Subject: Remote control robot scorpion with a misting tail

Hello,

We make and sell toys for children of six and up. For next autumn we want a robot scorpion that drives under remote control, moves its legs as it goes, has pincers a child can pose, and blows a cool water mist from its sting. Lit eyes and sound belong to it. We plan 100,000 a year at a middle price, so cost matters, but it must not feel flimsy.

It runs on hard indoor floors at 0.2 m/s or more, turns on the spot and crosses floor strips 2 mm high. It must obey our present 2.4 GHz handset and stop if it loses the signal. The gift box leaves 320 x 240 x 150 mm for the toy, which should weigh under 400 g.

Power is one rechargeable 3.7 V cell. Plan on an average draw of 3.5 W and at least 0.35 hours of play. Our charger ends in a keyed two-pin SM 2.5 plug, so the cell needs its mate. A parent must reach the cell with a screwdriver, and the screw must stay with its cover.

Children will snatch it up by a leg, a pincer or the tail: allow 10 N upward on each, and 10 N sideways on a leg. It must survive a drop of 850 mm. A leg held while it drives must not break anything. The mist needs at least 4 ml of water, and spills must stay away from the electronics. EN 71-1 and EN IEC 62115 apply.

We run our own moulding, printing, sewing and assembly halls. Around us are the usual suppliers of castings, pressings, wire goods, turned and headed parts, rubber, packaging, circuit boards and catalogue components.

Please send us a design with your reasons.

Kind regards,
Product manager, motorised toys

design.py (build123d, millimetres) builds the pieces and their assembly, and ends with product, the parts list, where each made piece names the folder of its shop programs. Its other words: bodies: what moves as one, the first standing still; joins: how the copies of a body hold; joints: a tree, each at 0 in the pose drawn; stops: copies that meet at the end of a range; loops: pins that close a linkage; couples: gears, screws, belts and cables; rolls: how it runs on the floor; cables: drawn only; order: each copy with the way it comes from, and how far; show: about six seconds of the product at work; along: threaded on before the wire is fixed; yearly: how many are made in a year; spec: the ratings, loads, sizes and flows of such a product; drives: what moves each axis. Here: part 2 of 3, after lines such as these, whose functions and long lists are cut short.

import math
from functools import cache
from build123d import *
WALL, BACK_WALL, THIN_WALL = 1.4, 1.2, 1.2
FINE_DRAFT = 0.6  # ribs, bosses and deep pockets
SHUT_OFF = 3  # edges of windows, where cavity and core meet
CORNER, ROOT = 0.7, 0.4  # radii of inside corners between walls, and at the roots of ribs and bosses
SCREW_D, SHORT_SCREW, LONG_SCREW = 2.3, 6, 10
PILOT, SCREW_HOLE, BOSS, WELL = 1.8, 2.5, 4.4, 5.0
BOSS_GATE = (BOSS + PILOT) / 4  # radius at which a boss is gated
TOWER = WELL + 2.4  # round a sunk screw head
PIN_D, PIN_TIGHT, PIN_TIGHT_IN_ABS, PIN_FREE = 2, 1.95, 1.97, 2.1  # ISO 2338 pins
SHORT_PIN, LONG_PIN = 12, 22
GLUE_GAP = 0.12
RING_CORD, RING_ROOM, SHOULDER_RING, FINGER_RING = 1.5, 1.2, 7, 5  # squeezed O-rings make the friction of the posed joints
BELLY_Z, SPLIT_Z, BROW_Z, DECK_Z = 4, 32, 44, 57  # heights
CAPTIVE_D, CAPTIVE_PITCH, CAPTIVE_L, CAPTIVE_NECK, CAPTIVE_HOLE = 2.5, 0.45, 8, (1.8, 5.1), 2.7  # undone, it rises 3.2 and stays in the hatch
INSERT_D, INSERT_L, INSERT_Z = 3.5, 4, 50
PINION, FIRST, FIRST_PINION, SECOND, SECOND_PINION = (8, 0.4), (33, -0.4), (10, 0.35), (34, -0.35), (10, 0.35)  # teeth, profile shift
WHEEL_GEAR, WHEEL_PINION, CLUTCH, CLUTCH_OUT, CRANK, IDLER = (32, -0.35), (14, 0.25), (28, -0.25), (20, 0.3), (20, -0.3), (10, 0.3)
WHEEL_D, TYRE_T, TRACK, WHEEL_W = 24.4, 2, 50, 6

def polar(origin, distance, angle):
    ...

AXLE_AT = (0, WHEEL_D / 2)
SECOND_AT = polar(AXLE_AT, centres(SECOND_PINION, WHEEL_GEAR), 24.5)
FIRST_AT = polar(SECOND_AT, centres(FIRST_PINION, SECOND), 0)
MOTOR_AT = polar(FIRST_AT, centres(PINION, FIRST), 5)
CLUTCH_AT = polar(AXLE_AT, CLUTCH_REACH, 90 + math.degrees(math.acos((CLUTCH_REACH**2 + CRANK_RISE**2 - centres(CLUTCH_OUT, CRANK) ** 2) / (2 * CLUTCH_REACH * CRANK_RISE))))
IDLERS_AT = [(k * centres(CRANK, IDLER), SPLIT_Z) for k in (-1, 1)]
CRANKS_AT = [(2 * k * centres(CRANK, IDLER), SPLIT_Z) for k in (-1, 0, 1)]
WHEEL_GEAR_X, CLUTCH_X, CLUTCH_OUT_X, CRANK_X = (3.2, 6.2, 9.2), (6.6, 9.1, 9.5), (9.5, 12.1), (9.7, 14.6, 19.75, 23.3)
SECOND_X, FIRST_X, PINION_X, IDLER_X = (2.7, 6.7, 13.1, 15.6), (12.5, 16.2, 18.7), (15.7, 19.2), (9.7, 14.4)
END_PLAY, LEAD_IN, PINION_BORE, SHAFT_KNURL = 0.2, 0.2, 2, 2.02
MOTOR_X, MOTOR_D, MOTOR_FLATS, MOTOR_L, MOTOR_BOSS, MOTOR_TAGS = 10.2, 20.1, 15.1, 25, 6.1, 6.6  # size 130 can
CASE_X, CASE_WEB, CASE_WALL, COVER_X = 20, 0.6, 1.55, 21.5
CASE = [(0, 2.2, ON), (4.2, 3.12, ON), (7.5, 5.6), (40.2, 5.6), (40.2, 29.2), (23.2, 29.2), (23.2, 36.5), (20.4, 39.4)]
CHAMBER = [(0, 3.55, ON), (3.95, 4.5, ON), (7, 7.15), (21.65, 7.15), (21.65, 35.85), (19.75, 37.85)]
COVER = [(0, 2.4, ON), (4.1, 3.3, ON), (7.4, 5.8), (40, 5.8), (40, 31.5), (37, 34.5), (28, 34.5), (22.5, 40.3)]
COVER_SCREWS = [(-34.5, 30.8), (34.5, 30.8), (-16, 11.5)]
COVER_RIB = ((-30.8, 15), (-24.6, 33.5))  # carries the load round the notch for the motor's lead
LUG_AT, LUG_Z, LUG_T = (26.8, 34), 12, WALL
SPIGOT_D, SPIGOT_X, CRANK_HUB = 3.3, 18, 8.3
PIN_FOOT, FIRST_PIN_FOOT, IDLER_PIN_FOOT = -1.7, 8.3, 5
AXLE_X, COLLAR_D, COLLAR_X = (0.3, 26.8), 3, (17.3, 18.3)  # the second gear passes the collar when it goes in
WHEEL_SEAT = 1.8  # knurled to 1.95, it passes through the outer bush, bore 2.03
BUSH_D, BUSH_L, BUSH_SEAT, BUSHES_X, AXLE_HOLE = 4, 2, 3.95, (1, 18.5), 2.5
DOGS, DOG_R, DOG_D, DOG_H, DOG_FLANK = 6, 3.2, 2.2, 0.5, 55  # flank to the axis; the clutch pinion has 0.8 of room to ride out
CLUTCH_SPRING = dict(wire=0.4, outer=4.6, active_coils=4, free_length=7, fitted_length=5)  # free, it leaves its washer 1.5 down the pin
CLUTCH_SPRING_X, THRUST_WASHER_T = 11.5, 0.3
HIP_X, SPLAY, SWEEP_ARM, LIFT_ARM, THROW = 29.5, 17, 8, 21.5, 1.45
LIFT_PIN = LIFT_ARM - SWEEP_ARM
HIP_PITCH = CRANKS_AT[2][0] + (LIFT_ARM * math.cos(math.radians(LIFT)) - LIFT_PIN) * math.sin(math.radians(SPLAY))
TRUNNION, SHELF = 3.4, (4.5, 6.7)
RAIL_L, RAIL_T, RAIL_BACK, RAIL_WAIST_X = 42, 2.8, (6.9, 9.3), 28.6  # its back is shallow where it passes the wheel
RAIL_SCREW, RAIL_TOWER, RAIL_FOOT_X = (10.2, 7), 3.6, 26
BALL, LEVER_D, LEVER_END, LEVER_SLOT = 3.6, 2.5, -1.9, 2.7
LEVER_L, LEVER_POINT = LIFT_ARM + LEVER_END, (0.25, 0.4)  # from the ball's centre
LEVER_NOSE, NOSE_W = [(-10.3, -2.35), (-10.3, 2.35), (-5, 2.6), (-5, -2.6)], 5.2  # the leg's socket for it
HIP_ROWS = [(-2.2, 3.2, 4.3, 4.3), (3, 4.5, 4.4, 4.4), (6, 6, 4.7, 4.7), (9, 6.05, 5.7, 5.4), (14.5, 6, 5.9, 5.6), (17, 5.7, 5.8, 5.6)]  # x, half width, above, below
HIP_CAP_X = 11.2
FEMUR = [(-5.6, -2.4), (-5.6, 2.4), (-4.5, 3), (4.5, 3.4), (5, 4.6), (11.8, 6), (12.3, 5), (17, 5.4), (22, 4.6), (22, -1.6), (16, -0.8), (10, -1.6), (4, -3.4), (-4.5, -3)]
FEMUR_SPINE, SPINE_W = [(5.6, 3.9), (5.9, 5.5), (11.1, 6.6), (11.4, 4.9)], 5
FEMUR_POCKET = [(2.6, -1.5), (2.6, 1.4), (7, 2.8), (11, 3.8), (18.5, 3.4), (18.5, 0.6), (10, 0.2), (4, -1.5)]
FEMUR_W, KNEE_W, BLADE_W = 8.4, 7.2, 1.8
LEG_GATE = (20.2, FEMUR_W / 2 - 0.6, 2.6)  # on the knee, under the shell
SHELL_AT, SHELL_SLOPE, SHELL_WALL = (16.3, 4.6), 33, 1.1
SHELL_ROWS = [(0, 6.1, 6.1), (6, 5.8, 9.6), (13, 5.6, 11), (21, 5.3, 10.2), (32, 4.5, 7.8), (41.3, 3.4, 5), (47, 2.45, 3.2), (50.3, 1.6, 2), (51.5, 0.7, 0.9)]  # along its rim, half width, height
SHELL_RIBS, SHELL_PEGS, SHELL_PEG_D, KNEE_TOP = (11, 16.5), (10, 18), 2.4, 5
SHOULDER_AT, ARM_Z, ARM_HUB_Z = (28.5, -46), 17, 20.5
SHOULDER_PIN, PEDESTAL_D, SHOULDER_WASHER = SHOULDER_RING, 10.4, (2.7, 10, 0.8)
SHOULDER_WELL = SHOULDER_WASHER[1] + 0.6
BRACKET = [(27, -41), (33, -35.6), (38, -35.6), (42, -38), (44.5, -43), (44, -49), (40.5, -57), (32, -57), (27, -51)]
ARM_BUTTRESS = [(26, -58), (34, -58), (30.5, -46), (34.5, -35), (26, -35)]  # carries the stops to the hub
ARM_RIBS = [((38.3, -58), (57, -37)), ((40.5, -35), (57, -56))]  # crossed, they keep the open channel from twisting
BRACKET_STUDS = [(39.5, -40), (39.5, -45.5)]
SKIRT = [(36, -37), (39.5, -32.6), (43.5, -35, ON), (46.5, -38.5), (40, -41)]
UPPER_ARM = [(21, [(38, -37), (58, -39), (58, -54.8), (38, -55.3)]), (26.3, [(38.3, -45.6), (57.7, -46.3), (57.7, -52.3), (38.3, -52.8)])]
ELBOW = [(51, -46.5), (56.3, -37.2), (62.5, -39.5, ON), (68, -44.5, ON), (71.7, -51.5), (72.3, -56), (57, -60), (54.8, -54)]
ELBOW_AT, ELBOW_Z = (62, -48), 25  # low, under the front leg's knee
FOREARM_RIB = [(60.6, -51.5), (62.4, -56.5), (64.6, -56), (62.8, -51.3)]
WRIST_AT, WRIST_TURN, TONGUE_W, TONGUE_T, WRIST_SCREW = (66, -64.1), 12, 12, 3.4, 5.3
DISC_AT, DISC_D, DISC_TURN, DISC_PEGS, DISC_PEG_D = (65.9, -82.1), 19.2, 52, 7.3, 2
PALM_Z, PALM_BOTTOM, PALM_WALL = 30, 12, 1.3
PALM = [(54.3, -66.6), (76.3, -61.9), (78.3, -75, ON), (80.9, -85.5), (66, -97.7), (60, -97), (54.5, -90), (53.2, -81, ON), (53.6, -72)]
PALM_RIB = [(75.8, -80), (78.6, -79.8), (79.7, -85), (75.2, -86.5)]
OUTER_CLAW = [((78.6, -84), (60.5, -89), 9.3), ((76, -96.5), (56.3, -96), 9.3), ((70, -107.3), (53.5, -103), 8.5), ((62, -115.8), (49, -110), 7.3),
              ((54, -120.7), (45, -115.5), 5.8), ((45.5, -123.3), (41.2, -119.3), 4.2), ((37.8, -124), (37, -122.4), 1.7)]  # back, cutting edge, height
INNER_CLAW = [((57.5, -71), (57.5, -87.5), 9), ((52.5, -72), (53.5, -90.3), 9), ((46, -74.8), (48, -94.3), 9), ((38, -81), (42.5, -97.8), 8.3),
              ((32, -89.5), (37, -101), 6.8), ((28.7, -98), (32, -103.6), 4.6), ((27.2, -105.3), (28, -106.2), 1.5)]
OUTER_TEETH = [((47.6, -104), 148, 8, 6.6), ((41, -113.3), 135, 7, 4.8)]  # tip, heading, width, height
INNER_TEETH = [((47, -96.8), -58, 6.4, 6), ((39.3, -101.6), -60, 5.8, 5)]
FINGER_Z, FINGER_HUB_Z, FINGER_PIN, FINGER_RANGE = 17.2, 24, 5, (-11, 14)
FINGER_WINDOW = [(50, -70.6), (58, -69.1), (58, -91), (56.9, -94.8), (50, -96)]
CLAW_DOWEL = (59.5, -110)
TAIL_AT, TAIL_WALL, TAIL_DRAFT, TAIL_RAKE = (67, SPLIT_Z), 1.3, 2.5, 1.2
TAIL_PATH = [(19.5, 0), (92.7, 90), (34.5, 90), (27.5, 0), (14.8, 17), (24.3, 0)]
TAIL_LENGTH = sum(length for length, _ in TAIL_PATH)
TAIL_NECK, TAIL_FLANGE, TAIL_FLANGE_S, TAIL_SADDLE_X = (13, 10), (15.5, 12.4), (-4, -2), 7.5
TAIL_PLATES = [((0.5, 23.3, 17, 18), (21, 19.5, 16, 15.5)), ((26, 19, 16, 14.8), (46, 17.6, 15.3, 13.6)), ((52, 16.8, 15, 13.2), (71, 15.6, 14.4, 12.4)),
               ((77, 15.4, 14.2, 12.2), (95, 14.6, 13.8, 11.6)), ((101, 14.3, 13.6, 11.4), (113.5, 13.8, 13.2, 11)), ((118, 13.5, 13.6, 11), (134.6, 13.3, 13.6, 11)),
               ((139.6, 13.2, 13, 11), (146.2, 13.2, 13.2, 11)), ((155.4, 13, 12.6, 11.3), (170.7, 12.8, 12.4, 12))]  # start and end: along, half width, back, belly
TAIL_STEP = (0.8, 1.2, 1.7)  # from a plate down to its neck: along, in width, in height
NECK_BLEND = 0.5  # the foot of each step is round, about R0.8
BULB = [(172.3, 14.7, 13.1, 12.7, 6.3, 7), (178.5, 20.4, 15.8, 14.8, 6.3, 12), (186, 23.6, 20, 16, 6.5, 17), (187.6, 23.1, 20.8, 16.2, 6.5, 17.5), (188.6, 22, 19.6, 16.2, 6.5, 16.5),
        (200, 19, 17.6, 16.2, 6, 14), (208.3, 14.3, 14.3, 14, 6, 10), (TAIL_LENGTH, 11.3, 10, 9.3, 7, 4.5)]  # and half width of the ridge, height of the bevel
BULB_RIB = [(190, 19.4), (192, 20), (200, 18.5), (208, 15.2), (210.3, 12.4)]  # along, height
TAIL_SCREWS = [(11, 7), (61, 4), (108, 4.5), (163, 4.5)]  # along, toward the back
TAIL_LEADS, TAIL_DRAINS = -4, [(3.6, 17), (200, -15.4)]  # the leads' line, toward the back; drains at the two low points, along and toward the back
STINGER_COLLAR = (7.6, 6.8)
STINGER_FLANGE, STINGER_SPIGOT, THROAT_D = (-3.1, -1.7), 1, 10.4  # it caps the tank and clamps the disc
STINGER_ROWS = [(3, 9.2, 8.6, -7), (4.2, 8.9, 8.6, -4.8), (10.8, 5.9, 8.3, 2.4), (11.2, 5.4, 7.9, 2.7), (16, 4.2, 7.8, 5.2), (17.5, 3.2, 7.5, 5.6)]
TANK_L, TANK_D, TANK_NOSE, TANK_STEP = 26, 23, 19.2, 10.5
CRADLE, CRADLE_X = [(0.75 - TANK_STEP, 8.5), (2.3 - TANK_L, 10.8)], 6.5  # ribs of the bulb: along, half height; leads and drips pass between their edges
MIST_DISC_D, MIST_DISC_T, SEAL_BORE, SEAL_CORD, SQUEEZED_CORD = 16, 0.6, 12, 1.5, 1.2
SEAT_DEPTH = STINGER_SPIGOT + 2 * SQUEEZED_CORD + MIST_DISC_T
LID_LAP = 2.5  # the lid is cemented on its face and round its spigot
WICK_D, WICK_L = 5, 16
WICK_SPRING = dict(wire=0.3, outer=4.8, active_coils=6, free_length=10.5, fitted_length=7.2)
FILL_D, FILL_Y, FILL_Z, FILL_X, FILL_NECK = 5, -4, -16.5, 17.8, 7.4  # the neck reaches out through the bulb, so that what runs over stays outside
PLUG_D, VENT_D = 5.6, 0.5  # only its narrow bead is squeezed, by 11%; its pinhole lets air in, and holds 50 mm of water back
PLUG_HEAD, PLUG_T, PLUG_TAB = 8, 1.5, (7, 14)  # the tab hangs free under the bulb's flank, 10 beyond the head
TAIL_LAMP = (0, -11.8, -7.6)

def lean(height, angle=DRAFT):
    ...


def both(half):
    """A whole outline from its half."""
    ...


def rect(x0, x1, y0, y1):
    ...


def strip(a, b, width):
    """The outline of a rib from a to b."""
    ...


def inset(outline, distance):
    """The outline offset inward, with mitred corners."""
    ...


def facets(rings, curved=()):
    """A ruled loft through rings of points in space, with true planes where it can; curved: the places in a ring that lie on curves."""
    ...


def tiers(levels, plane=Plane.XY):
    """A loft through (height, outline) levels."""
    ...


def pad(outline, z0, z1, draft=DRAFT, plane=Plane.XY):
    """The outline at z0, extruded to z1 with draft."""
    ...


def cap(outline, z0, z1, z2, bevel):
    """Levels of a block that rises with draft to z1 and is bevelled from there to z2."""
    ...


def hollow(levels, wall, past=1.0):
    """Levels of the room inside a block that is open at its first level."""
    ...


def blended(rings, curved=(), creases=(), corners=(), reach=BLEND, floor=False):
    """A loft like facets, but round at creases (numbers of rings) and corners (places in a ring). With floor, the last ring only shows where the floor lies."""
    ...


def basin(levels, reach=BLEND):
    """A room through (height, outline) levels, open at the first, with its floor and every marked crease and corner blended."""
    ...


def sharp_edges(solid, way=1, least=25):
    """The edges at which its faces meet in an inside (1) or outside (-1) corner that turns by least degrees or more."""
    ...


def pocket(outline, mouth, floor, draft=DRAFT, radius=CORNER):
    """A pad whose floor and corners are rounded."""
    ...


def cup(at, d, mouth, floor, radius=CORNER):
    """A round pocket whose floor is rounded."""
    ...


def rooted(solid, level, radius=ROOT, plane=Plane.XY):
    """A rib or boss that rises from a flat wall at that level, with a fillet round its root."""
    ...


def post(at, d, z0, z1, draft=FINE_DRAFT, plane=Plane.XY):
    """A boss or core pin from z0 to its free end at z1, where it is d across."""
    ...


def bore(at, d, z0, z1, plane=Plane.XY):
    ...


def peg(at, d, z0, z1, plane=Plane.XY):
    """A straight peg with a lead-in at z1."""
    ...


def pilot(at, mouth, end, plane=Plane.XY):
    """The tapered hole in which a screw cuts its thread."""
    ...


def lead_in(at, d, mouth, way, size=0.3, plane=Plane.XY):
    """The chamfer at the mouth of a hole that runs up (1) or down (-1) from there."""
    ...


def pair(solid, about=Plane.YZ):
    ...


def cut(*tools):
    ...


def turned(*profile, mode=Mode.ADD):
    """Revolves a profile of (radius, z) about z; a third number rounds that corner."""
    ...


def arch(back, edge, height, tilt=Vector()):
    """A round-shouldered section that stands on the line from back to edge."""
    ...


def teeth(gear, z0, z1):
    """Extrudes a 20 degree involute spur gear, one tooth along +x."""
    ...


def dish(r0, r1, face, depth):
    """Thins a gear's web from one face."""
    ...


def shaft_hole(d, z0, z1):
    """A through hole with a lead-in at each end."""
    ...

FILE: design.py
def make_motor_pinion():
    with BuildPart() as pinion:
        teeth(PINION, 0, PINION_X[1] - PINION_X[0])
        cut(bore((0, 0), PINION_BORE, 0, PINION_X[1] - PINION_X[0]), post((0, 0), PINION_BORE, 0, LEAD_IN, 45))
    return pinion.part


def make_first_gear():
    a, b, c = FIRST_X
    with BuildPart() as gear:
        teeth(FIRST_PINION, a, b)
        teeth(FIRST, b, c)
        dish(2.4, 5.8, c, -1)
        shaft_hole(PIN_FREE, a, c)
    return gear.part


def make_second_gear():
    a, b, c, d = SECOND_X
    with BuildPart() as gear:
        teeth(SECOND_PINION, a, b)
        add(post((0, 0), 6.4, c, b))
        teeth(SECOND, c, d)
        dish(2.6, 6.3, d, -1)
        shaft_hole(PIN_FREE, a, d)
        cut(post((0, 0), PIN_FREE, a, (a + d) / 2))
    return gear.part


def make_wheel_gear():
    a, b, c = WHEEL_GEAR_X
    with BuildPart() as gear:
        teeth(WHEEL_GEAR, a, b)
        teeth(WHEEL_PINION, b, c)
        dish(2.6, 5.9, a, 1.3)
        shaft_hole(PIN_TIGHT, a, c)
    return gear.part


def dogs(z):
    """The slip clutch's cones, which ride out of their dimples when a leg is held."""
    return [post(polar((0, 0), DOG_R, 360 * k / DOGS), DOG_D - 2 * lean(DOG_H, DOG_FLANK), z, z + DOG_H, DOG_FLANK) for k in range(DOGS)]


def make_clutch_gear():
    a, b, c = CLUTCH_X
    with BuildPart() as gear:
        teeth(CLUTCH, a, b)
        add([bore((0, 0), 9, b, c), *dogs(c)])
        shaft_hole(PIN_FREE, a, c)
    return gear.part


def make_clutch_pinion():
    a, b = CLUTCH_OUT_X
    with BuildPart() as gear:
        teeth(CLUTCH_OUT, a, b)
        cut(*dogs(a), bore((0, 0), CLUTCH_SPRING["outer"] + 0.2, CLUTCH_SPRING_X, b))
        shaft_hole(PIN_FREE, a, CLUTCH_SPRING_X)
    return gear.part


def make_idler():
    with BuildPart() as gear:
        teeth(IDLER, *IDLER_X)
        shaft_hole(PIN_FREE, *IDLER_X)
    return gear.part


def make_leg_crank():
    a, b, c, d = CRANK_X
    with BuildPart() as crank:
        teeth(CRANK, a, b)
        add([post((0, 0), CRANK_HUB + 0.9, b, c), post((0, 0), CRANK_HUB, c, d)])
        cut(post((0, 0), SPIGOT_D + 0.15, a, SPIGOT_X + END_PLAY), post((0, THROW), BALL + 0.12, d, SPIGOT_X + 1.3), lead_in((0, THROW), BALL + 0.12, d, -1))
        cut(pad([(-1.8, -1.5), (1.8, -1.5), (1.1, -2.8), (-1.1, -2.8)], d, d - 2.8))  # coring, and the timing mark
    return crank.part


def coil(spring):
    with BuildPart() as tube:
        r = spring["outer"] / 2
        turned(*rect(r - spring["wire"], r, 0, spring["fitted_length"]))
    return tube.part


def make_clutch_spring():
    return coil(CLUTCH_SPRING)


def axle_profile():
    (a, b), (c, d), r, seat = AXLE_X, COLLAR_X, PIN_D / 2, WHEEL_SEAT / 2
    return [(0, a), (r - 0.2, a), (r, a + 0.3), (r, c), (COLLAR_D / 2 - 0.2, c), (COLLAR_D / 2, c + 0.2), (COLLAR_D / 2, d - 0.2), (COLLAR_D / 2 - 0.2, d), (r, d),
            (r, COVER_X), (seat, COVER_X + 0.3), (seat, b - 0.3), (seat - 0.2, b), (0, b)]


def make_axle():
    with BuildPart() as axle:
        turned(*axle_profile())
    return axle.part


def make_wheel():
    a, b, r, hole = (TRACK - WHEEL_W) / 2, (TRACK + WHEEL_W) / 2, WHEEL_D / 2 - TYRE_T, (WHEEL_SEAT - 0.03) / 2
    with BuildPart() as wheel:
        turned((hole + LEAD_IN, a), (2.4, a), (2.5, b - WALL), (r - 1.4, b - WALL), (r - 1.3, a), (r + 1, a), (r + 1, a + 1), (r, a + 1), (r - 0.05, b - 0.4), (r - 0.4, b),
               (0, b), (0, AXLE_X[1]), (hole, AXLE_X[1]), (hole, a + 0.3))
    return wheel.part


def make_tyre():
    a, b, r = (TRACK - WHEEL_W) / 2 + 1, (TRACK + WHEEL_W) / 2, WHEEL_D / 2
    with BuildPart() as tyre:
        turned(*rect(r - TYRE_T - 0.3, r, a, b))  # stretched on the rim
        fillet(tyre.edges().filter_by(GeomType.CIRCLE).group_by(SortBy.RADIUS)[-1], 0.8)
    return tyre.part


def motor_pocket(wall=0.0):
    (y, z), grow = MOTOR_AT, 0.05 + wall + lean(MOTOR_X + CASE_X + 1, 0.55)
    return pocket(rect(y - MOTOR_FLATS / 2 - grow, y + MOTOR_FLATS / 2 + grow, z - MOTOR_D / 2 - grow, z + MOTOR_D / 2 + grow), -CASE_X - 1, MOTOR_X + wall, 0.55, CORNER + wall)


def bush_seat(mouth, floor):
    return bore(AXLE_AT, BUSH_SEAT, mouth, floor).fuse(post(AXLE_AT, BUSH_SEAT, mouth, mouth + math.copysign(0.3, floor - mouth), 30))


def make_gearbox_frame():
    twice = lambda solid: [solid, solid.rotate(Axis.Y, 180)]
    deep = lambda outline, floor: pocket(inset(outline, -lean(CASE_X + 1 - CASE_WEB, 0.55)), CASE_X + 1, floor, 0.55)
    boss = lambda at, d, top: twice(rooted(post(at, d, 0, top), CASE_WEB))
    along = lambda edges: [edge for edge in edges if abs((edge % 0.5).Z) > 0.9]
    studs = [polar(CLUTCH_AT, DOG_R, a) for a in (20, 185)]  # take the clutch spring's thrust
    seats = [(SECOND_AT, SECOND_X[0], PIN_FOOT), (CLUTCH_AT, WHEEL_GEAR_X[0] - 0.2, PIN_FOOT), (FIRST_AT, FIRST_X[0], FIRST_PIN_FOOT), *[(at, IDLER_X[0], IDLER_PIN_FOOT) for at in IDLERS_AT]]
    with BuildPart(mode=Mode.PRIVATE) as half:
        add(pad(both(CASE), 0, CASE_X, 0.55))
        fillet(along(sharp_edges(half.part, -1)), CORNER + WALL)
        add([post(at, BOSS - 0.2, 0, CASE_X) for at in COVER_SCREWS[:2]])
        fillet(along(sharp_edges(half.part)), CORNER)
    with BuildPart() as frame:
        add(twice(half.part))
        cut(*twice(deep(both(CHAMBER), CASE_WEB)), *twice(deep(rect(19, CASE[3][0] - CASE_WALL, CHAMBER[3][1] + 0.1, CASE[4][1] - CASE_WALL), MOTOR_X + 1.5)))
        for at, face, foot in seats:  # gear pins
            add(boss(at, 4, face - END_PLAY) + (twice(rooted(post(at, 4, 0, foot - 1.1), -CASE_WEB)) if foot < 0 else []))
            cut(*twice(bore(at, PIN_TIGHT_IN_ABS, face, foot)))
        add([solid for at in CRANKS_AT for solid in boss(at, SPIGOT_D, SPIGOT_X)] + [solid for at in studs for solid in boss(at, 1.8, CLUTCH_X[0])])
        add(boss(AXLE_AT, BUSH_D + 2.4, BUSHES_X[0] + BUSH_L) + boss(COVER_SCREWS[2], BOSS - 0.2, CASE_X))
        cut(*twice(bush_seat(BUSHES_X[0] + BUSH_L, BUSHES_X[0])))
        cut(*[solid for at in COVER_SCREWS for solid in twice(pilot(at, CASE_X, CASE_X - 10))])
        cut(*twice(motor_pocket()), *twice(bore(MOTOR_AT, MOTOR_BOSS + 0.1, MOTOR_X - 1, MOTOR_X + 2)), bore(AXLE_AT, AXLE_HOLE, -4, 4))
    return frame.part


def rail_screws():
    return [(sy * RAIL_SCREW[0], SPLIT_Z + sz * RAIL_SCREW[1]) for sz in (1, -1) for sy in (1, -1)]


def trunnion_seats(y0, y1):
    return [Solid.make_cylinder(TRUNNION / 2 + 0.08, y1 - y0, Plane((k * HIP_PITCH, y0, HIP_X), z_dir=(0, 1, 0))) for k in (-1, 0, 1)]


def cover_seats():
    """Axis, thrust face, floor and bore of the blind seat that keeps each gear pin in; the short pins stand by themselves, and have more play."""
    washer_face = CLUTCH_SPRING_X + CLUTCH_SPRING["fitted_length"] + THRUST_WASHER_T
    long_pins = [(at, face, PIN_FOOT + LONG_PIN + END_PLAY, PIN_D + 0.15) for at, face in ((SECOND_AT, SECOND_X[-1] + END_PLAY), (CLUTCH_AT, washer_face))]
    short_pins = [(FIRST_AT, FIRST_X[-1], FIRST_PIN_FOOT), *[(at, IDLER_X[1], IDLER_PIN_FOOT) for at in IDLERS_AT]]
    return long_pins + [(at, gear + END_PLAY, foot + SHORT_PIN + END_PLAY, PIN_D + 0.3) for at, gear, foot in short_pins]


def make_gearbox_cover():
    far_motor, motor_end = (-MOTOR_AT[0], MOTOR_AT[1]), MOTOR_L - MOTOR_X + 0.15
    with BuildPart() as cover:
        add(pad(both(COVER), CASE_X, COVER_X))
        for at, face, floor, d in cover_seats():
            add(rooted(post(at, 4.3, CASE_X, face), CASE_X))
            cut(post(at, d, face, floor), lead_in(at, d, face, 1))
        add(rooted(post(AXLE_AT, BUSH_D + 2.4, CASE_X, BUSHES_X[1]), CASE_X))
        add(rooted(post(far_motor, MOTOR_BOSS + 2.5, CASE_X, motor_end), CASE_X))  # holds the other side's motor by its rear bearing
        cut(post(far_motor, MOTOR_BOSS + 0.1, motor_end, CASE_X), lead_in(far_motor, MOTOR_BOSS + 0.1, motor_end, 1, 0.4))
        tag = (far_motor[0], far_motor[1] + MOTOR_TAGS)  # an open notch takes the motor's finished lead from the side
        cut(bore(tag, 3, CASE_X, COVER_X), pad(rect(-COVER[3][0] - 1, tag[0], tag[1] - 1.5, tag[1] + 1.5), CASE_X, COVER_X, 0))
        add(rooted(pad(strip(*COVER_RIB, 1.3), COVER_X - 0.5, COVER_X + 2.4, FINE_DRAFT), COVER_X))
        for way in (1, -1):  # shelves with the inner halves of the hips' seats
            add(rooted(pad(rect(-RAIL_L / 2, RAIL_L / 2, *sorted(SPLIT_Z + way * h for h in (SHELF[0] - 0.08, SHELF[1] + 0.08))), COVER_X - 0.5, HIP_X, FINE_DRAFT), COVER_X))
        for y in (IDLERS_AT[1][0], RAIL_L / 2 - 0.75):  # webs tie the shelves together
            add(pair(rooted(pad(rect(y - 0.6, y + 0.6, SPLIT_Z - SHELF[0] - 0.5, SPLIT_Z + SHELF[0] + 0.5), COVER_X - 0.5, RAIL_FOOT_X - 0.8, FINE_DRAFT), COVER_X)))
        add([post(at, BOSS, CASE_X, RAIL_FOOT_X) for at in rail_screws()])
        notch = rect(RAIL_SCREW[0] - RAIL_TOWER - 0.2, RAIL_SCREW[0] + RAIL_TOWER + 0.2, SPLIT_Z - 8, SPLIT_Z + 8)
        cut(*pair(pad(notch, HIP_X + 1, RAIL_FOOT_X)), *[pilot(at, RAIL_FOOT_X, CASE_X) for at in rail_screws()])
        for y in (LUG_AT[1], -LUG_AT[1]):  # forked feet
            add(rooted(pad(rect(y - 4, y + 4, LUG_Z - 0.06, LUG_Z + LUG_T + 0.06), COVER_X - 0.5, LUG_AT[0] + 2.5, FINE_DRAFT), COVER_X))
            for side in (y - 3.2, y + 3.2):  # gussets
                add(rooted(tiers([(COVER_X - 0.5, rect(side - 0.65, side + 0.65, LUG_Z + 0.1, LUG_Z + 7.5)), (LUG_AT[0] + 2, rect(side - 0.55, side + 0.55, LUG_Z + 0.2, LUG_Z + 2))]), COVER_X))
            slot = Plane((y, 0, 0), (1, 0, 0), (0, 1, 0))
            cut(bore((0, -LUG_AT[0]), SCREW_HOLE, LUG_Z - 1, LUG_Z + 3, slot), pad(rect(y - SCREW_HOLE / 2, y + SCREW_HOLE / 2, LUG_Z - 1, LUG_Z + 3), LUG_AT[0], LUG_AT[0] + 3, 0))
        cut(*trunnion_seats(SPLIT_Z - 8, SPLIT_Z + 8), bush_seat(BUSHES_X[1], BUSHES_X[1] + BUSH_L), bore(AXLE_AT, AXLE_HOLE, CASE_X, COVER_X))
        cut(*[bore(at, CRANK_HUB + 0.25, CASE_X, COVER_X + ROOT) for at in CRANKS_AT], *[bore(at, SCREW_HOLE, CASE_X, COVER_X) for at in COVER_SCREWS])
        cut(*[lead_in(at, CRANK_HUB + 0.25, CASE_X, 1) for at in CRANKS_AT])
    return cover.part


def rail_wells(wall=0.0):
    """Seats of the screws, open toward the hips."""
    (y, z), r = RAIL_SCREW, WELL / 2 - 0.05 + wall
    outline = [(y - r, z - 4), (y + r, z - 4), (y + r, z + 0.42 * r), (y + 0.42 * r, z + r), (y - 0.42 * r, z + r), (y - r, z + 0.42 * r)]
    return pair(pad(outline, HIP_X + RAIL_T + 1, RAIL_FOOT_X + WALL - wall, FINE_DRAFT))


def make_hip_rail():
    """A lip with the outer halves of three trunnion seats, on a deep back."""
    (y, z), r, end, top = RAIL_SCREW, RAIL_TOWER, RAIL_L / 2, HIP_X + RAIL_T
    tower = [(y - r, SHELF[0]), (y + r, SHELF[0]), (y + r, z + 0.42 * r), (y + 0.42 * r, z + r), (y - 0.42 * r, z + r), (y - r, z + 0.42 * r)]
    with BuildPart() as rail:
        add([pad(rect(-end, end, SHELF[0], RAIL_BACK[1]), HIP_X, top), pad(rect(-end, end, *RAIL_BACK), HIP_X, RAIL_WAIST_X)])
        add(pair(pad(rect(y, end, *RAIL_BACK), HIP_X, RAIL_FOOT_X)) + pair(pad(tower, HIP_X, RAIL_FOOT_X)) + pair(pad(tower, HIP_X, top)))
        cut(*trunnion_seats(0, RAIL_BACK[0]), *rail_wells(), *pair(bore(RAIL_SCREW, SCREW_HOLE, RAIL_FOOT_X, HIP_X)))
    return rail.part


# ---------------------------------------------------------------- legs, with x outward

def crowned(x, w, above, below, bevel):
    """A bevelled section across x, with draft to both sides of y = 0."""
    drop = lean(w - bevel, 2)
    return [(x, y, z) for y, z in both([(0, -below), (w - bevel, drop - below), (w, bevel + drop - below), (w, above - bevel - drop), (w - bevel, above - drop), (0, above)])]


def vee_ends(rings):
    """Gives the two end faces of a loft along x their draft."""
    return [[(x + way * lean(y), y, z) for x, y, z in ring] for ring, way in zip(rings, [1, *[0] * (len(rings) - 2), -1])]


def split_loft(rings):
    """A loft that is symmetric about y = 0, made in halves so that each has flat ends."""
    left, right = pair(facets([[p for p in ring if p[1] >= 0] for ring in rings]), Plane.XZ)
    return left.fuse(right)


def hip_tunnel(past=1.0):
    """Its narrow inner end guides the lever, and leads a sideways knock straight into the trunnions."""
    slot, nose, w, mouth = LEVER_SLOT / 2, NOSE_W / 2 + 0.2, FEMUR_W / 2 + 0.15, HIP_ROWS[-1][0] + 1
    rows = [(HIP_ROWS[0][0] - 0.5, slot, 2.7), (2.3, slot + 0.05, 2.8), (2.7, nose, 3.3), (6.8, nose + 0.05, 3.35), (7.2, w, 3.4), (9.5, w + 0.03, 3.75), (mouth, w + 0.13, 4),
            (mouth + past, w + 0.13 + lean(past), 4 + lean(past))]
    return tiers([(x, rect(-half, half, -high, high)) for x, half, high in rows], Plane.YZ)


def make_hip():
    with BuildPart() as hip:
        add(split_loft(vee_ends([crowned(*row, 1.1) for row in HIP_ROWS])))
        for way in (1, -1):  # trunnions
            r, end = TRUNNION / 2, way * (SHELF[1] - 0.1)
            turned((0, way * 3), (r, way * 3), (r, end - way * 0.3), (r - 0.3, end), (0, end))
        with Locations((HIP_CAP_X, 0, 0)):  # stepped swivel cap
            with BuildPart(mode=Mode.PRIVATE) as swivel:
                turned((0, 4.4), (4.8, 4.4), (4.7, 6.2), (3.5, 6.5), (3.2, 7.1), (0, 7.4))
            add(swivel.part)
        cut(hip_tunnel(), bore((LIFT_PIN, 0), PIN_FREE + 0.05, -7, 7, Plane.XZ))  # the pin's ridges pass
        cut(*pair(lead_in((LIFT_PIN, 0), PIN_FREE + 0.05, HIP_ROWS[3][1] + 0.15, -1, 0.5, Plane.XZ), Plane.XZ))
    return hip.part


def slab(outline, width, bevel):
    """A side view, extruded to both sides of y = 0 with draft and bevelled edges."""
    levels = [(0, outline), (width / 2 - bevel, inset(outline, lean(width / 2 - bevel, 1.5))), (width / 2, inset(outline, bevel * 0.6))]
    return tiers([(-z, points) for z, points in levels[:0:-1]] + levels, Plane.XZ)


def on_shell(points):
    """Side-view points given along and above the leg shell's rim."""
    return [polar(polar(SHELL_AT, s, -SHELL_SLOPE), h, 90 - SHELL_SLOPE) for s, h in points]


SHELL_PLANE = Plane((SHELL_AT[0], 0, SHELL_AT[1])).rotated((0, SHELL_SLOPE, 0))


def lever_socket(past=1.0):
    """The lever is pressed in to its floor."""
    mouth, d = LEVER_NOSE[0][0], LEVER_D - 0.03
    return bore((0, 0), d, mouth, LEVER_END, Plane.YZ).fuse(lead_in((0, 0), d, mouth + 0.1, 1, 0.25, Plane.YZ), bore((0, 0), d + 0.5, mouth - past, mouth + 0.1, Plane.YZ))


def make_leg():
    with BuildPart() as leg:
        add([slab(FEMUR, FEMUR_W, 0.6), slab(FEMUR_SPINE, SPINE_W, 0.4), slab(LEVER_NOSE, NOSE_W, 0.5)])
        add(slab(on_shell([(4.5, -2), (4.5, 3), (7, KNEE_TOP), (21, KNEE_TOP), (23.5, 2.5), (22, -1.5), (12, -2.4)]), KNEE_W, 0.8))  # knee block
        add(slab(on_shell([(20, -0.8), (20, 4), (32, 3.6), (45, 1.6), (45, 0.2)]), BLADE_W, 0.3))  # shin blade
        add([peg((s, 0), SHELL_PEG_D, KNEE_TOP - 1, KNEE_TOP + 3, SHELL_PLANE) for s in SHELL_PEGS])
        for pocket in (FEMUR_POCKET, on_shell([(7.6, -0.6), (7.6, 3.4), (20.3, 3.4), (21, 0.1), (12, -0.8)])):  # cored from both flanks
            cut(*pair(pad(pocket, FEMUR_W / 2 + 0.5, 0.8, 2, Plane.XZ), Plane.XZ))
        cut(lever_socket(), bore((0, 0), PIN_TIGHT_IN_ABS, -5, 5, Plane.XZ), *pair(lead_in((0, 0), PIN_TIGHT_IN_ABS, FEMUR_W / 2, -1, plane=Plane.XZ), Plane.XZ))
        cut(post(LEG_GATE[::2], 2.2, -FEMUR_W / 2, -LEG_GATE[1], 10, Plane.XZ))  # sinks the gate mark
    return leg.part


def make_leg_lever():
    """A headed ball pin along z, with the ball's centre at the origin."""
    r, ball, (taper, point) = LEVER_D / 2, BALL / 2, LEVER_POINT
    neck = math.sqrt(ball**2 - r**2)
    with BuildPart() as lever:
        with BuildSketch(Plane.XZ):
            with BuildLine():
                ThreePointArc((0, -ball), (ball, 0), (r, neck))
                Polyline((r, neck), (r, LEVER_L - point), (r - taper, LEVER_L), (0, LEVER_L), (0, -ball))
            make_face()
        revolve(axis=Axis.Z)
    return lever.part


def shell_body(wall=0.0):
    """The leg shell's outside, or its room, which is open below and toward the hip."""
    rows = SHELL_ROWS[:-2] if wall else SHELL_ROWS
    sections = []
    for k, (s, w, h) in enumerate(rows):
        w, h, low, tilt = w - wall, h - wall * (1.1, 1.3, 1.75)[max(2 - k, 0)], -0.4 * bool(wall), lean(1, 3) * (k == 0) - lean(1, 3) * (k == len(rows) - 1)
        s -= 0.6 * bool(wall) * (k == 0)
        points = [Vector(s + tilt * z, y, z) for y, z in ((-w, low), (-0.96 * w, 0.85 * h), (-0.8 * w, 1.09 * h), (0.8 * w, 1.09 * h), (0.96 * w, 0.85 * h), (w, low))]
        sections.append(Wire([Edge.make_bezier(*points), Edge.make_line(points[-1], points[0])]))
    return Solid.make_loft(sections)


def make_leg_shell():
    with BuildPart() as shell:
        add(shell_body())
        for s in SHELL_RIBS:  # knuckles on both flanks
            add(pair(tiers([(0, rect(s - 1.1, s + 1.1, 3.8, 6.6)), (3.5, rect(s - 0.9, s + 0.9, 3.8, 6.4)), (6.5, rect(s - 0.6, s + 0.6, 3.8, 4.4))]), Plane.XZ))
        cut(shell_body(SHELL_WALL))
        for s in SHELL_PEGS:
            add(post((s, 0), SHELL_PEG_D + 2.1, 12, KNEE_TOP) & shell_body(SHELL_WALL / 2))
            cut(bore((s, 0), SHELL_PEG_D + GLUE_GAP, KNEE_TOP, KNEE_TOP + 3.3))
    return shell.part


# ---------------------------------------------------------------- arms and pincers

WRIST = Plane((*WRIST_AT, 0)).rotated((0, 0, WRIST_TURN))
WRIST_SCREW_AT = polar(WRIST_AT, WRIST_SCREW, WRIST_TURN - 90)


def at_wrist(outline):
    return [tuple(WRIST.from_local_coords(p))[:2] for p in outline]


def arm_blocks():
    (z1, low), (z2, top) = UPPER_ARM
    return [cap(BRACKET, ARM_Z, 29.6, SPLIT_Z - 0.5, 1.2), [(ARM_Z, low), (z1, inset(low, 0.15)), (z2, top)], cap(ELBOW, ARM_Z, 19.5, ELBOW_Z, 2.7),
            cap(at_wrist(rect(-8.2, 8.6, 0.15, 12)), ARM_Z, 23, ELBOW_Z + 0.3, 1.6)]


@cache
def arm_room(wall):
    with BuildPart() as room:
        add([tiers(hollow(levels, wall)) for levels in arm_blocks()])
        cut(post(SHOULDER_AT, SHOULDER_WELL + 0.2 + 2 * wall, SPLIT_Z, ARM_Z - 2, 0.7))
        cut(pad(inset(ARM_BUTTRESS, -wall), SPLIT_Z, ARM_Z - 2))
        cut(*[pad(strip(*ends, wall - 0.2), SPLIT_Z, ARM_Z - 2, FINE_DRAFT) for ends in ARM_RIBS])
        cut(pad(at_wrist(rect(-wall / 2, wall / 2, 0, 9)), ELBOW_Z + 1, ARM_Z - 2, FINE_DRAFT))  # a rib carries the tongue
    return room.part


def shoulder_bore():
    return post(SHOULDER_AT, SHOULDER_PIN + 0.2, ARM_Z, ARM_HUB_Z).fuse(lead_in(SHOULDER_AT, SHOULDER_PIN + 0.2, ARM_Z, 1, 0.5))


@cache
def make_left_arm():
    with BuildPart() as arm:
        add([tiers(levels) for levels in arm_blocks()])
        add([pad(SKIRT, ARM_Z, ARM_Z + 3, 8), post(SHOULDER_AT, SHOULDER_WELL + 2.6, ARM_Z, 29)])
        add([post(at, 2.8, SPLIT_Z - 1, SPLIT_Z + 0.3, 20) for at in BRACKET_STUDS])
        add([post(ELBOW_AT, 9, ARM_Z + 1, ELBOW_Z + 0.5, 2), post(ELBOW_AT, 6.2, ELBOW_Z + 0.2, ELBOW_Z + 1.4, 15), pad(FOREARM_RIB, ELBOW_Z - 0.2, ELBOW_Z + 1, 15)])  # elbow boss
        cut(post(ELBOW_AT, 3.6, ELBOW_Z + 1.4, ELBOW_Z + 0.9, 30), *[post(at, 1.2, SPLIT_Z + 0.3, SPLIT_Z - 0.2, 30) for at in BRACKET_STUDS])  # dimples
        add(tiers(cap(at_wrist(rect(-8.6, 11.3, 6.6, 9.4)), ARM_Z, 24, ELBOW_Z + 2.2, 0.8)))  # collar and ribs of the forearm
        add(tiers(cap(at_wrist(rect(-8.9, 9.5, 2.4, 4.2)), ARM_Z, 23.7, ELBOW_Z + 1.4, 0.5)))
        add(tiers(cap(at_wrist([(-11.4, 0.15), (-7.4, 0.15), (-7.4, 5.8), (-9.8, 5.8), (-11.4, 4.4)]), ARM_Z, 22.7, ELBOW_Z - 0.4, 0.9)))
        add(pad(at_wrist(rect(-TONGUE_W / 2, TONGUE_W / 2, -WRIST_SCREW - 2.8, 1)), ARM_Z, ARM_Z + TONGUE_T))
        cut(arm_room(WALL), post(SHOULDER_AT, SHOULDER_WELL, SPLIT_Z, ARM_HUB_Z), shoulder_bore(), bore(WRIST_SCREW_AT, SCREW_HOLE, ARM_Z, ARM_Z + TONGUE_T))
    return arm.part


def claw(rows, z, rise, wall=0.0, closed=False):
    """A claw that stands on z, its heights times rise; with a wall, its room."""
    way, sections = math.copysign(1, rise), []
    rows = rows[:-1] if wall else rows
    for k, (back, edge, height) in enumerate(rows):
        back, edge = Vector(*back, z - way * 0.3 * bool(wall)), Vector(*edge, z - way * 0.3 * bool(wall))
        across = (edge - back).normalized()
        ahead = Vector(-across.Y, across.X)
        ahead *= math.copysign(1, ahead.dot(Vector(*rows[min(k + 1, len(rows) - 1)][0]) - Vector(*rows[max(k - 1, 0)][0])))
        step = ahead * wall * (closed and k == 0)
        tilt = ahead * lean(1, 4) * ((k == 0) - (k == len(rows) - 1))
        sections.append(arch(back + across * wall * 1.1 + step, edge - across * wall * 1.1 + step, height * rise - way * (wall - 0.3 * bool(wall)), tilt))
    return Solid.make_loft(sections)


def tooth(tip, heading, width, height, z):
    """A blunt tooth that swells out of a claw's cutting edge."""
    rows = [(polar(tip, -behind, heading), width * wide / 2, height * high) for behind, wide, high in ((7.5, 1.35, 1), (4.2, 1.25, 0.85), (1.4, 0.8, 0.55), (0, 0.4, 0.3))]
    return claw([(polar(at, half, heading + 90), polar(at, half, heading - 90), high) for at, half, high in rows], z, 1)


def palm_levels(way):
    return cap(PALM, ARM_Z, 27.8, PALM_Z, 1.7) if way > 0 else cap(PALM, ARM_Z, 14.2, PALM_BOTTOM, 2)

@cache
def palm_room(way, wall):
    return (tiers if way > 0 else basin)(hollow(palm_levels(way), wall)).fuse(claw(OUTER_CLAW, ARM_Z, 1 if way > 0 else -0.5, wall))


def palm_notches():
    """Where the finger and the arm's tongue pass through the palm's wall."""
    return [pad(inset(FINGER_WINDOW, -0.08), ARM_Z - 0.5, FINGER_Z + INNER_CLAW[0][2] + 0.4, SHUT_OFF),
            pad(at_wrist(rect(-TONGUE_W / 2 - 0.25, TONGUE_W / 2 + 0.25, -3, 1.5)), ARM_Z - 0.5, ARM_Z + TONGUE_T + 0.1, SHUT_OFF)]


def disc_pegs(centre, angle):
    return [polar(centre, DISC_PEGS, angle + side) for side in (90, -90)]


def disc_hollow(wall=0.0):
    """Cores the finger's boss from above, where the disc hides it."""
    return post(DISC_AT, 5.6 + 2 * wall, PALM_Z + 1, FINGER_HUB_Z + RING_ROOM + WALL - wall)


def cuff():
    return at_wrist([(7, -2.6), (11.6, -2.6), (12.6, -1.5), (12.4, -0.05), (7, -0.05)])


@cache
def make_left_palm():
    with BuildPart() as palm:
        add([tiers(palm_levels(1)), claw(OUTER_CLAW, ARM_Z, 1), tiers(cap(cuff(), ARM_Z, 26.5, 28.5, 0.7))])
        add([tooth(*row, ARM_Z) for row in OUTER_TEETH])
        add(pad(PALM_RIB, PALM_Z - 2.4, PALM_Z + 0.5, 12))
        cut(palm_room(1, PALM_WALL), *palm_notches())
        add(post(DISC_AT, 8.4, PALM_Z - 0.7, FINGER_HUB_Z + RING_ROOM))  # thrust face and journal of the finger
        add([post(DISC_AT, FINGER_PIN - 0.15, PALM_Z - 0.7, ARM_Z - 0.5), post(WRIST_SCREW_AT, BOSS, PALM_Z - 0.7, ARM_Z + TONGUE_T), post(CLAW_DOWEL, 4.2, ARM_Z + 7, ARM_Z)])
        cut(disc_hollow(), pilot(DISC_AT, ARM_Z - 1, PALM_Z - 3), pilot(WRIST_SCREW_AT, ARM_Z, PALM_Z - 3), post(CLAW_DOWEL, 2.05, ARM_Z, ARM_Z + 4.5))
        add([post(at, DISC_PEG_D + 2, PALM_Z - 0.7, PALM_Z - 3) for at in disc_pegs(DISC_AT, DISC_TURN)])
        cut(*[bore(at, DISC_PEG_D + GLUE_GAP, PALM_Z - 4, PALM_Z) for at in disc_pegs(DISC_AT, DISC_TURN)])
    return palm.part


def underside_wells(wall=0.0):
    return [post(at, WELL + 2 * wall, PALM_BOTTOM - 1, ARM_Z - WALL + wall) for at in (DISC_AT, WRIST_SCREW_AT)]


@cache
def make_left_underside():
    with BuildPart() as tray:
        add([tiers(palm_levels(-1)), claw(OUTER_CLAW, ARM_Z, -0.5), tiers(cap(cuff(), ARM_Z, 15, 13.8, 0.7))])
        cut(palm_room(-1, THIN_WALL))
        add([rooted(post(at, d, PALM_BOTTOM + 0.7, top), PALM_BOTTOM + THIN_WALL) for at, d, top in ((DISC_AT, 8.4, FINGER_Z), (WRIST_SCREW_AT, TOWER, ARM_Z))])
        add([post(CLAW_DOWEL, 3.4, ARM_Z - 3.2, ARM_Z), peg(CLAW_DOWEL, 2, ARM_Z, ARM_Z + 2.5)])
        cut(*underside_wells(), bore(DISC_AT, FINGER_PIN + 0.05, ARM_Z - 0.5, ARM_Z + 1), *[bore(at, SCREW_HOLE, PALM_BOTTOM, ARM_Z + 1) for at in (DISC_AT, WRIST_SCREW_AT)])
    return tray.part


@cache
def make_left_finger():
    x, y = DISC_AT
    with BuildPart() as finger:
        add(claw(INNER_CLAW, FINGER_Z, 1))
        add([tooth(*row, FINGER_Z) for row in INNER_TEETH])
        add([post(DISC_AT, 10.2, FINGER_Z, FINGER_HUB_Z), pad([(56.6, y + 8), (x, y + 4.6), (x, y - 4.6), (56.6, y - 4.6)], FINGER_Z, FINGER_Z + 2.8)])
        cut(claw(INNER_CLAW, FINGER_Z, 1, WALL, True), post(DISC_AT, FINGER_PIN + 0.08, FINGER_HUB_Z, FINGER_Z))
    return finger.part


def mirrored(piece):
    with BuildPart() as twin:
        add(mirror(piece, Plane.YZ, mode=Mode.PRIVATE))
    return twin.part


def make_right_arm():
    return mirrored(make_left_arm())


def make_right_palm():
    return mirrored(make_left_palm())


def make_right_underside():
    return mirrored(make_left_underside())


def make_right_finger():
    return mirrored(make_left_finger())


def make_pincer_disc():
    r = DISC_D / 2
    with BuildPart() as disc:
        with BuildSketch(Plane.XZ):
            with BuildLine():
                Polyline((0, 3.1), (0, 1), (5, 1), (5.4, 0), (r, 0), (r - 0.05, 0.9))
                ThreePointArc((r - 0.05, 0.9), (7, 2.2), (3.2, 2.9))
                Polyline((3.2, 2.9), (3, 2.4), (2.5, 2.4), (2.3, 3.1), (0, 3.1))
            make_face()
        revolve(axis=Axis.Z)
        cut(*[vent for y in (-1.9, 0, 1.9) for vent in pair(pad(rect(4.2, 7.6, y - 0.55, y + 0.55), 3.2, 1.9, 3))], pad(rect(-0.5, 0.5, -1.8, 1.8), 3.3, 2.5, 3))
        add([peg(at, DISC_PEG_D, 0.5, -2.8) for at in disc_pegs((0, 0), 0)])
    return disc.part


# ---------------------------------------------------------------- tail

def tail_point(s, out=0.0):
    """(y, z, heading) at s along the tail, and out toward its back."""
    (y, z), heading = TAIL_AT, 0
    for k, (length, turn) in enumerate(TAIL_PATH):
        run = s if k == len(TAIL_PATH) - 1 else min(s, length)
        bend = turn * run / length
        chord = run * math.sin(math.radians(bend / 2)) / math.radians(bend / 2) if bend else run
        (y, z), heading, s = polar((y, z), chord, heading + bend / 2), heading + bend, s - run
    return *polar((y, z), out, heading - 90), heading


def tail_plane(s):
    """z along the tail, y toward its back."""
    y, z, heading = tail_point(s)
    return Plane((0, y, z), (1, 0, 0), (0, *polar((0, 0), 1, heading)))


def tail_ring(s, w, back, belly, ridge=None, bevel=5, wall=0.0, rake=0, swell=0.15):
    """The left half of a section, with a round shoulder; rake drafts a face that looks along the tail."""
    ridge = ridge or w - 4.7
    drop = lean(ridge, TAIL_DRAFT)
    half = [(0, -belly), (ridge, drop - belly), (w, min(bevel, belly - 3) - belly), (w, back - bevel), (ridge, back - drop), (0, back)]
    if wall:
        half = [(x if x > 1e-6 else -1, n + math.copysign(lean(1, TAIL_DRAFT), n) * (x < 1e-6)) for x, n in inset(both(half), wall)[:6]]
    foot, top = Vector(half[3]), Vector(half[4])
    crown = (foot + top) / 2 + (top - foot).cross(Vector(0, 0, 1)).normalized() * swell * min((top - foot).length, 7)
    half.insert(4, (crown.X, crown.Y))
    return [tail_plane(s).from_local_coords((x, n, lean(1, TAIL_RAKE) * rake * x)) for x, n in half]


@cache
def tail_body(wall=0.0):
    """The left half of the tail and its bulb; with a wall, the room in it."""
    along, narrower, lower = TAIL_STEP
    collar = lambda s, size, rake, less=0.0: tail_ring(s, size[0], size[1], size[1], size[0] - 3, 3, less, rake, 0)
    if wall:
        rings = [collar(-5.6, TAIL_NECK, 3, wall), collar(0.2 + wall, TAIL_NECK, 1, wall)]
    else:
        rings = [collar(TAIL_FLANGE_S[0], TAIL_FLANGE, 1), collar(TAIL_FLANGE_S[1], TAIL_FLANGE, -1), collar(TAIL_FLANGE_S[1] + 0.1, TAIL_NECK, -1), collar(0.15, TAIL_NECK, 1)]
    for k, (start, end) in enumerate(TAIL_PLATES):
        first, last = k == 0, k == len(TAIL_PLATES) - 1
        a, b = tail_ring(*start, wall=wall, rake=first), tail_ring(*end, wall=wall)
        share = 1.9 * wall / (end[0] - start[0])
        neck = lambda row, way: tail_ring(row[0] + way * along, row[1] - narrower, row[2] - lower, row[3] - 0.1, wall=wall)
        rings += [neck(start, -1)] * (not first)
        rings += [[p + (q - p) * t for p, q in zip(a, b)] for t in (share * (0.55 if first else 1), 1 - share * (not last))]
        rings += [neck(end, 1)] * (not last)
    for s, *size in BULB:
        tip = s == TAIL_LENGTH
        grown = [v + 0.7 * wall for v in size[:3]] + size[3:] if tip else size
        rings.append(tail_ring(s - wall * tip, *grown, wall=wall * 1.2, rake=-tip))
    if wall == TAIL_WALL:  # round at the root, at the tip and along the bevels of the belly
        rings.append([p + (STING.from_local_coords((-1, 0, -wall)) - p) * 0.25 for p in rings[-1]])
        return blended(rings, [4], [1, 2, len(rings) - 2], [1, 2], floor=True)
    necks = [k for plate in range(len(TAIL_PLATES) - 1) for k in (6 + 4 * plate, 7 + 4 * plate)]
    return facets(rings, [4]) if wall else blended(rings, [4], [2, 3, *necks], reach=NECK_BLEND)


STING = tail_plane(TAIL_LENGTH)
TANK = STING.offset(STINGER_FLANGE[0])
FLANK = Plane.YZ
TAIL_SCREWS_AT = [tail_point(s, out)[:2] for s, out in TAIL_SCREWS]
FILL_AT = tuple(TANK.from_local_coords((0, FILL_Y, FILL_Z)))[1:]
LAMP_PLANE = Plane(STING.from_local_coords(TAIL_LAMP), STING.x_dir, STING.z_dir)


def tail_notches():
    """Openings in the seam: for the stinger, for the lamp under it, and the drains."""
    w, h = STINGER_COLLAR[0] + 0.1, STINGER_COLLAR[1] + 0.1
    seat = [(-1, -h - 0.05), (w - 2.5, 0.2 - h), (w, 2.7 - h), (w, h - 2.7), (w - 2.5, h - 0.2), (-1, h + 0.05)]
    mouth = facets([[STING.from_local_coords((x, y, z - x * math.copysign(lean(1, 3), z))) for x, y in seat] for z in (-2.6, 1)])
    drains = [pad([(y + a, z + b) for a, b in rect(-1.3, 1.3, -2.6, 2.6)], -1, 0.9, SHUT_OFF, FLANK) for y, z, _ in (tail_point(*at) for at in TAIL_DRAINS)]
    return [mouth, bore((0, 0), 3.1, 0, 7.5, LAMP_PLANE).fuse(bore((0, 0), 3.9, -0.6, 1, LAMP_PLANE)), *drains]


def bulb_rib(plane, z, reach, edge, thickness=1.0):
    """A rib across the bulb at z on that plane, with draft from the flank to its free edge."""
    return facets([[plane.from_local_coords((x, way * (reach + lean(x)), z + side * (thickness / 2 + lean(x - edge, FINE_DRAFT)))) for way, side in rect(-1, 1, -1, 1)] for x in (edge, 24)])


def scoop(wall=0.0):
    """The three-cornered dent on each shoulder of the bulb."""
    y, z, _ = tail_point(179.5)
    dent = [(y - 4.3, z + 10.2), (y + 7, z + 12.4), (y + 7, z + 23), (y - 5.8, z + 23)]
    tool = tiers([(8.7 - wall, inset(dent, -wall)), (24, inset(dent, -wall - lean(15, 2)))], FLANK)
    return tool if wall else tool.fillet(ROOT, [edge for edge in tool.edges() if edge.center().X < 23])


@cache
def tail_room(wall):
    with BuildPart() as room:
        add(tail_body(wall))
        cut(scoop(wall))
        if wall == TAIL_WALL:
            fillet(room.edges(Select.NEW), ROOT)
    return room.part


@cache
def tail_half():
    low, high = TAIL_LEADS - 0.5, TAIL_LEADS + 0.5
    slit = pad([(-1, low - 0.1), (2.2, low), (2.2, high), (-1, high + 0.1)], 1, -3, 0, tail_plane(0))
    within = tail_room(TAIL_WALL / 2)
    with BuildPart() as half:
        add(tail_body())
        add(facets([[tail_plane(s).from_local_coords(p) for p in ((0, high - 2), (3.9, high - 1.9), (3.2, high - 0.15), (0, high))] for s, high in BULB_RIB]))
        cut(scoop(), tail_room(TAIL_WALL), *tail_notches())
        shoulder, steady = [(bulb_rib(TANK, z, reach, CRADLE_X) & within).cut(tank_outside(0.15).moved(TANK.location)) for z, reach in CRADLE]
        add(steady)  # cradle of the tank
        for rib in (shoulder, bulb_rib(TANK, -TANK_L - WALL - 0.7, 4, CRADLE_X) & within):  # they stand against its shoulder and its lid
            add(rib)
            fillet([edge for edge in half.edges(Select.NEW) if abs((edge % 0.5).dot(TANK.z_dir)) < 0.2], ROOT)
        add(bulb_rib(tail_plane(0), -1, TAIL_NECK[1], 0, THIN_WALL) & within)  # shuts the tail off from the board, but for a slit that grips the leads
        fillet([edge for edge in half.edges(Select.NEW) if edge.center().X > 0.1], ROOT)
        cut(slit)
    return half.part


def tail_wells(wall=0.0):
    """Sunk seats of the screws and of the fill plug, as seen in the left half."""
    return [post(at, WELL + 2 * wall, 26, 1 + WALL - wall, plane=FLANK) for at in TAIL_SCREWS_AT] + [post(FILL_AT, PLUG_HEAD + 1.4 + 2 * wall, 26, FILL_X - 0.6 - wall, 5, FLANK)]


def make_left_tail_half():
    with BuildPart() as half:
        add(tail_half())
        add([post(at, BOSS, 24, -1, plane=FLANK) & tail_body(TAIL_WALL / 2) for at in TAIL_SCREWS_AT])
        fillet(half.edges(Select.NEW), ROOT)
        cut(*[pilot(at, -1, 9.5, FLANK) for at in TAIL_SCREWS_AT])
    return half.part


def make_right_tail_half():
    with BuildPart() as half:
        add(tail_half())
        add([post(at, TOWER - 0.1, 24, 0, plane=FLANK) & tail_body(TAIL_WALL / 2) for at in TAIL_SCREWS_AT])
        fillet(half.edges(Select.NEW), ROOT)
        cut(*[tool for at in TAIL_SCREWS_AT for tool in (bore(at, BOSS + 0.15, -1, 1, FLANK), bore(at, SCREW_HOLE, 0, 3, FLANK))])
        cut(*[bore(polar(at, BOSS_GATE, 0), 1.3, 0, 1.4, FLANK) for at in TAIL_SCREWS_AT])  # room for the gate mark on the other half
        add(post(FILL_AT, PLUG_HEAD + 3.6, 25, FILL_X - 3.2, 1, FLANK) & tail_body(TAIL_WALL / 2))  # collar for the tank's neck
        cut(*tail_wells(), bore(FILL_AT, FILL_NECK + GLUE_GAP + 0.08, FILL_X - 7, FILL_X, FLANK))
    return mirrored(half.part)


def stinger_bore():
    rear, tip = STINGER_FLANGE[0] - STINGER_SPIGOT, STINGER_ROWS[-1][0] + 1
    return post((0, 0), THROAT_D - 2 * lean(tip - rear, FINE_DRAFT), rear, tip)


def make_stinger():
    """Along z, on the bulb's face; it parts at x = 0."""
    (w, h), (back, front), r, spigot = STINGER_COLLAR, STINGER_FLANGE, TANK_NOSE / 2, (MIST_DISC_D + 0.3 - GLUE_GAP) / 2
    rows = [(front - 0.5, w, h, -h), (STINGER_ROWS[0][0] - 0.3, w, h, -h), *STINGER_ROWS]

    def section(a, top, low):
        above, below = (top - low) * 0.21, (top - low) * (0.21 if low < 0 else 0.1)
        return [(0, low), (a - below, low + lean(a, 2)), (a, low + below + lean(a, 2)), (a, top - above - lean(a, 2)), (a - above, top - lean(a, 2)), (0, top)]

    with BuildPart() as stinger:
        add(pair(facets([[(x, y, z + way * lean(x)) for x, y in section(*size)] for (z, *size), way in zip(rows, (0, 1, 1, 0, -1, -1, 0, -1))])))
        turned((0, back - STINGER_SPIGOT), (spigot - 0.3, back - STINGER_SPIGOT), (spigot, back - STINGER_SPIGOT + 0.3), (spigot, back), (r, back), (r, front - 0.9), (r - 0.9, front), (0, front + 0.5))
        cut(stinger_bore())
    return stinger.part


# ---------------------------------------------------------------- atomiser, with z along the jet

def tank_outside(grow=0.0):
    with BuildPart() as tank:
        r, nose = TANK_D / 2 + grow, TANK_NOSE / 2 + grow
        turned((0, 0), (nose - 0.1, 0), (nose, grow - TANK_STEP, CORNER - grow), (r - 0.2, grow - TANK_STEP - 0.2, CORNER + grow), (r, -TANK_L), (0, -TANK_L))
    return tank.part


def tank_inside(wall):
    with BuildPart() as water:
        r, nose = TANK_D / 2 - wall, TANK_NOSE / 2 - wall
        turned((0, -SEAT_DEPTH - wall), (nose - 0.2, -SEAT_DEPTH - wall, CORNER), (nose - 0.1, -TANK_STEP - wall, CORNER), (r - 0.2, -TANK_STEP - 0.2 - wall, CORNER), (r, -TANK_L - 1), (0, -TANK_L - 1))
    return water.part


def fill_hole():
    at = (FILL_Y, FILL_Z)
    return post(at, FILL_D - 0.15, -FILL_X, -6.5, plane=Plane.YZ).fuse(lead_in(at, FILL_D, -FILL_X, 1, 0.5, Plane.YZ))


def make_tank():
    with BuildPart() as tank:
        add([tank_outside(), post((FILL_Y, FILL_Z), FILL_NECK, -5, -FILL_X, plane=Plane.YZ)])
        fillet(sharp_edges(tank.part), ROOT)
        cut(tank_inside(WALL), cup((0, 0), MIST_DISC_D + 0.25, 0, -SEAT_DEPTH), fill_hole())
        add(rooted(post((0, 0), WICK_D + 2.3, -SEAT_DEPTH - 0.7, -SEAT_DEPTH - 6), -SEAT_DEPTH - WALL, CORNER))  # the wick's sleeve
        cut(post((0, 0), WICK_D + 0.15, -SEAT_DEPTH - 7, 0), pad(rect(-1.3, 1.3, 7.5, 10.5), 1, 1.1 - SEAT_DEPTH))  # and a way for the disc's leads
    return tank.part


def make_tank_lid():
    r, spigot = TANK_D / 2, TANK_D / 2 - WALL - GLUE_GAP / 2
    with BuildPart() as lid:
        turned((0, -WALL), (r - 0.05, -WALL), (r, 0), (spigot + 0.02, 0), (spigot - 0.02, LID_LAP), (spigot - 0.3, LID_LAP + 0.3), (spigot - 1.1, LID_LAP + 0.3), (spigot - 1.2, 0), (2, 0), (1.9, 2), (0, 2))
    return lid.part


def plug_bore(wall=0.0):
    return post((0, 0), 2.4 + 2 * wall, -4.6, 0.5 + wall).fuse(bore((0, 0), VENT_D + 2 * wall, 0, PLUG_T))


def make_fill_plug():
    bead, shank, (w, reach) = PLUG_D / 2, FILL_D / 2 - 0.05, PLUG_TAB
    with BuildPart() as plug:
        turned((0, -4.6), (shank - 0.3, -4.6), (bead, -3.4), (bead, -2.4), (shank, -1.6), (shank, 0), (PLUG_HEAD / 2, 0), (PLUG_HEAD / 2 - 0.1, PLUG_T), (0, PLUG_T))
        add([pad(rect(0, reach - w / 2, 0.1 - w / 2, w / 2 - 0.1), 0, PLUG_T), post((reach - w / 2, 0), w, 0, PLUG_T)])
        add(pad(rect(reach - 3, reach - 1.6, -2.2, 2.2), PLUG_T - 0.2, PLUG_T + 0.6, 10))  # a ridge to pinch
        cut(plug_bore())
    return plug.part


def make_wick_spring():
    return coil(WICK_SPRING)


# ---------------------------------------------------------------- bought parts

def make_screw(length, shank=None):
    r = SCREW_D / 2
    with BuildPart() as screw:
        turned((0, -length), *(shank or [(0.23, -length), (r, 1.84 - length), (r, 0)]), (2.2, 0), (2.2, 1.1), (1.45, 1.9), (0, 1.9))
        cut(*[pad(rect(-a, a, -b, b), 2, 0.8, 5) for a, b in ((1.2, 0.28), (0.28, 1.2))])  # cross recess
    return screw.part


def make_captive_screw():
    r, (neck, length) = CAPTIVE_D / 2, CAPTIVE_NECK
    return make_screw(CAPTIVE_L, [(r - 0.3, -CAPTIVE_L), (r, 0.3 - CAPTIVE_L), (r, -length), (neck / 2, -length), (neck / 2, 0)])


def make_insert():
    with BuildPart() as insert:
        turned(*rect(CAPTIVE_D / 2, INSERT_D / 2, -INSERT_L, 0))
    return insert.part
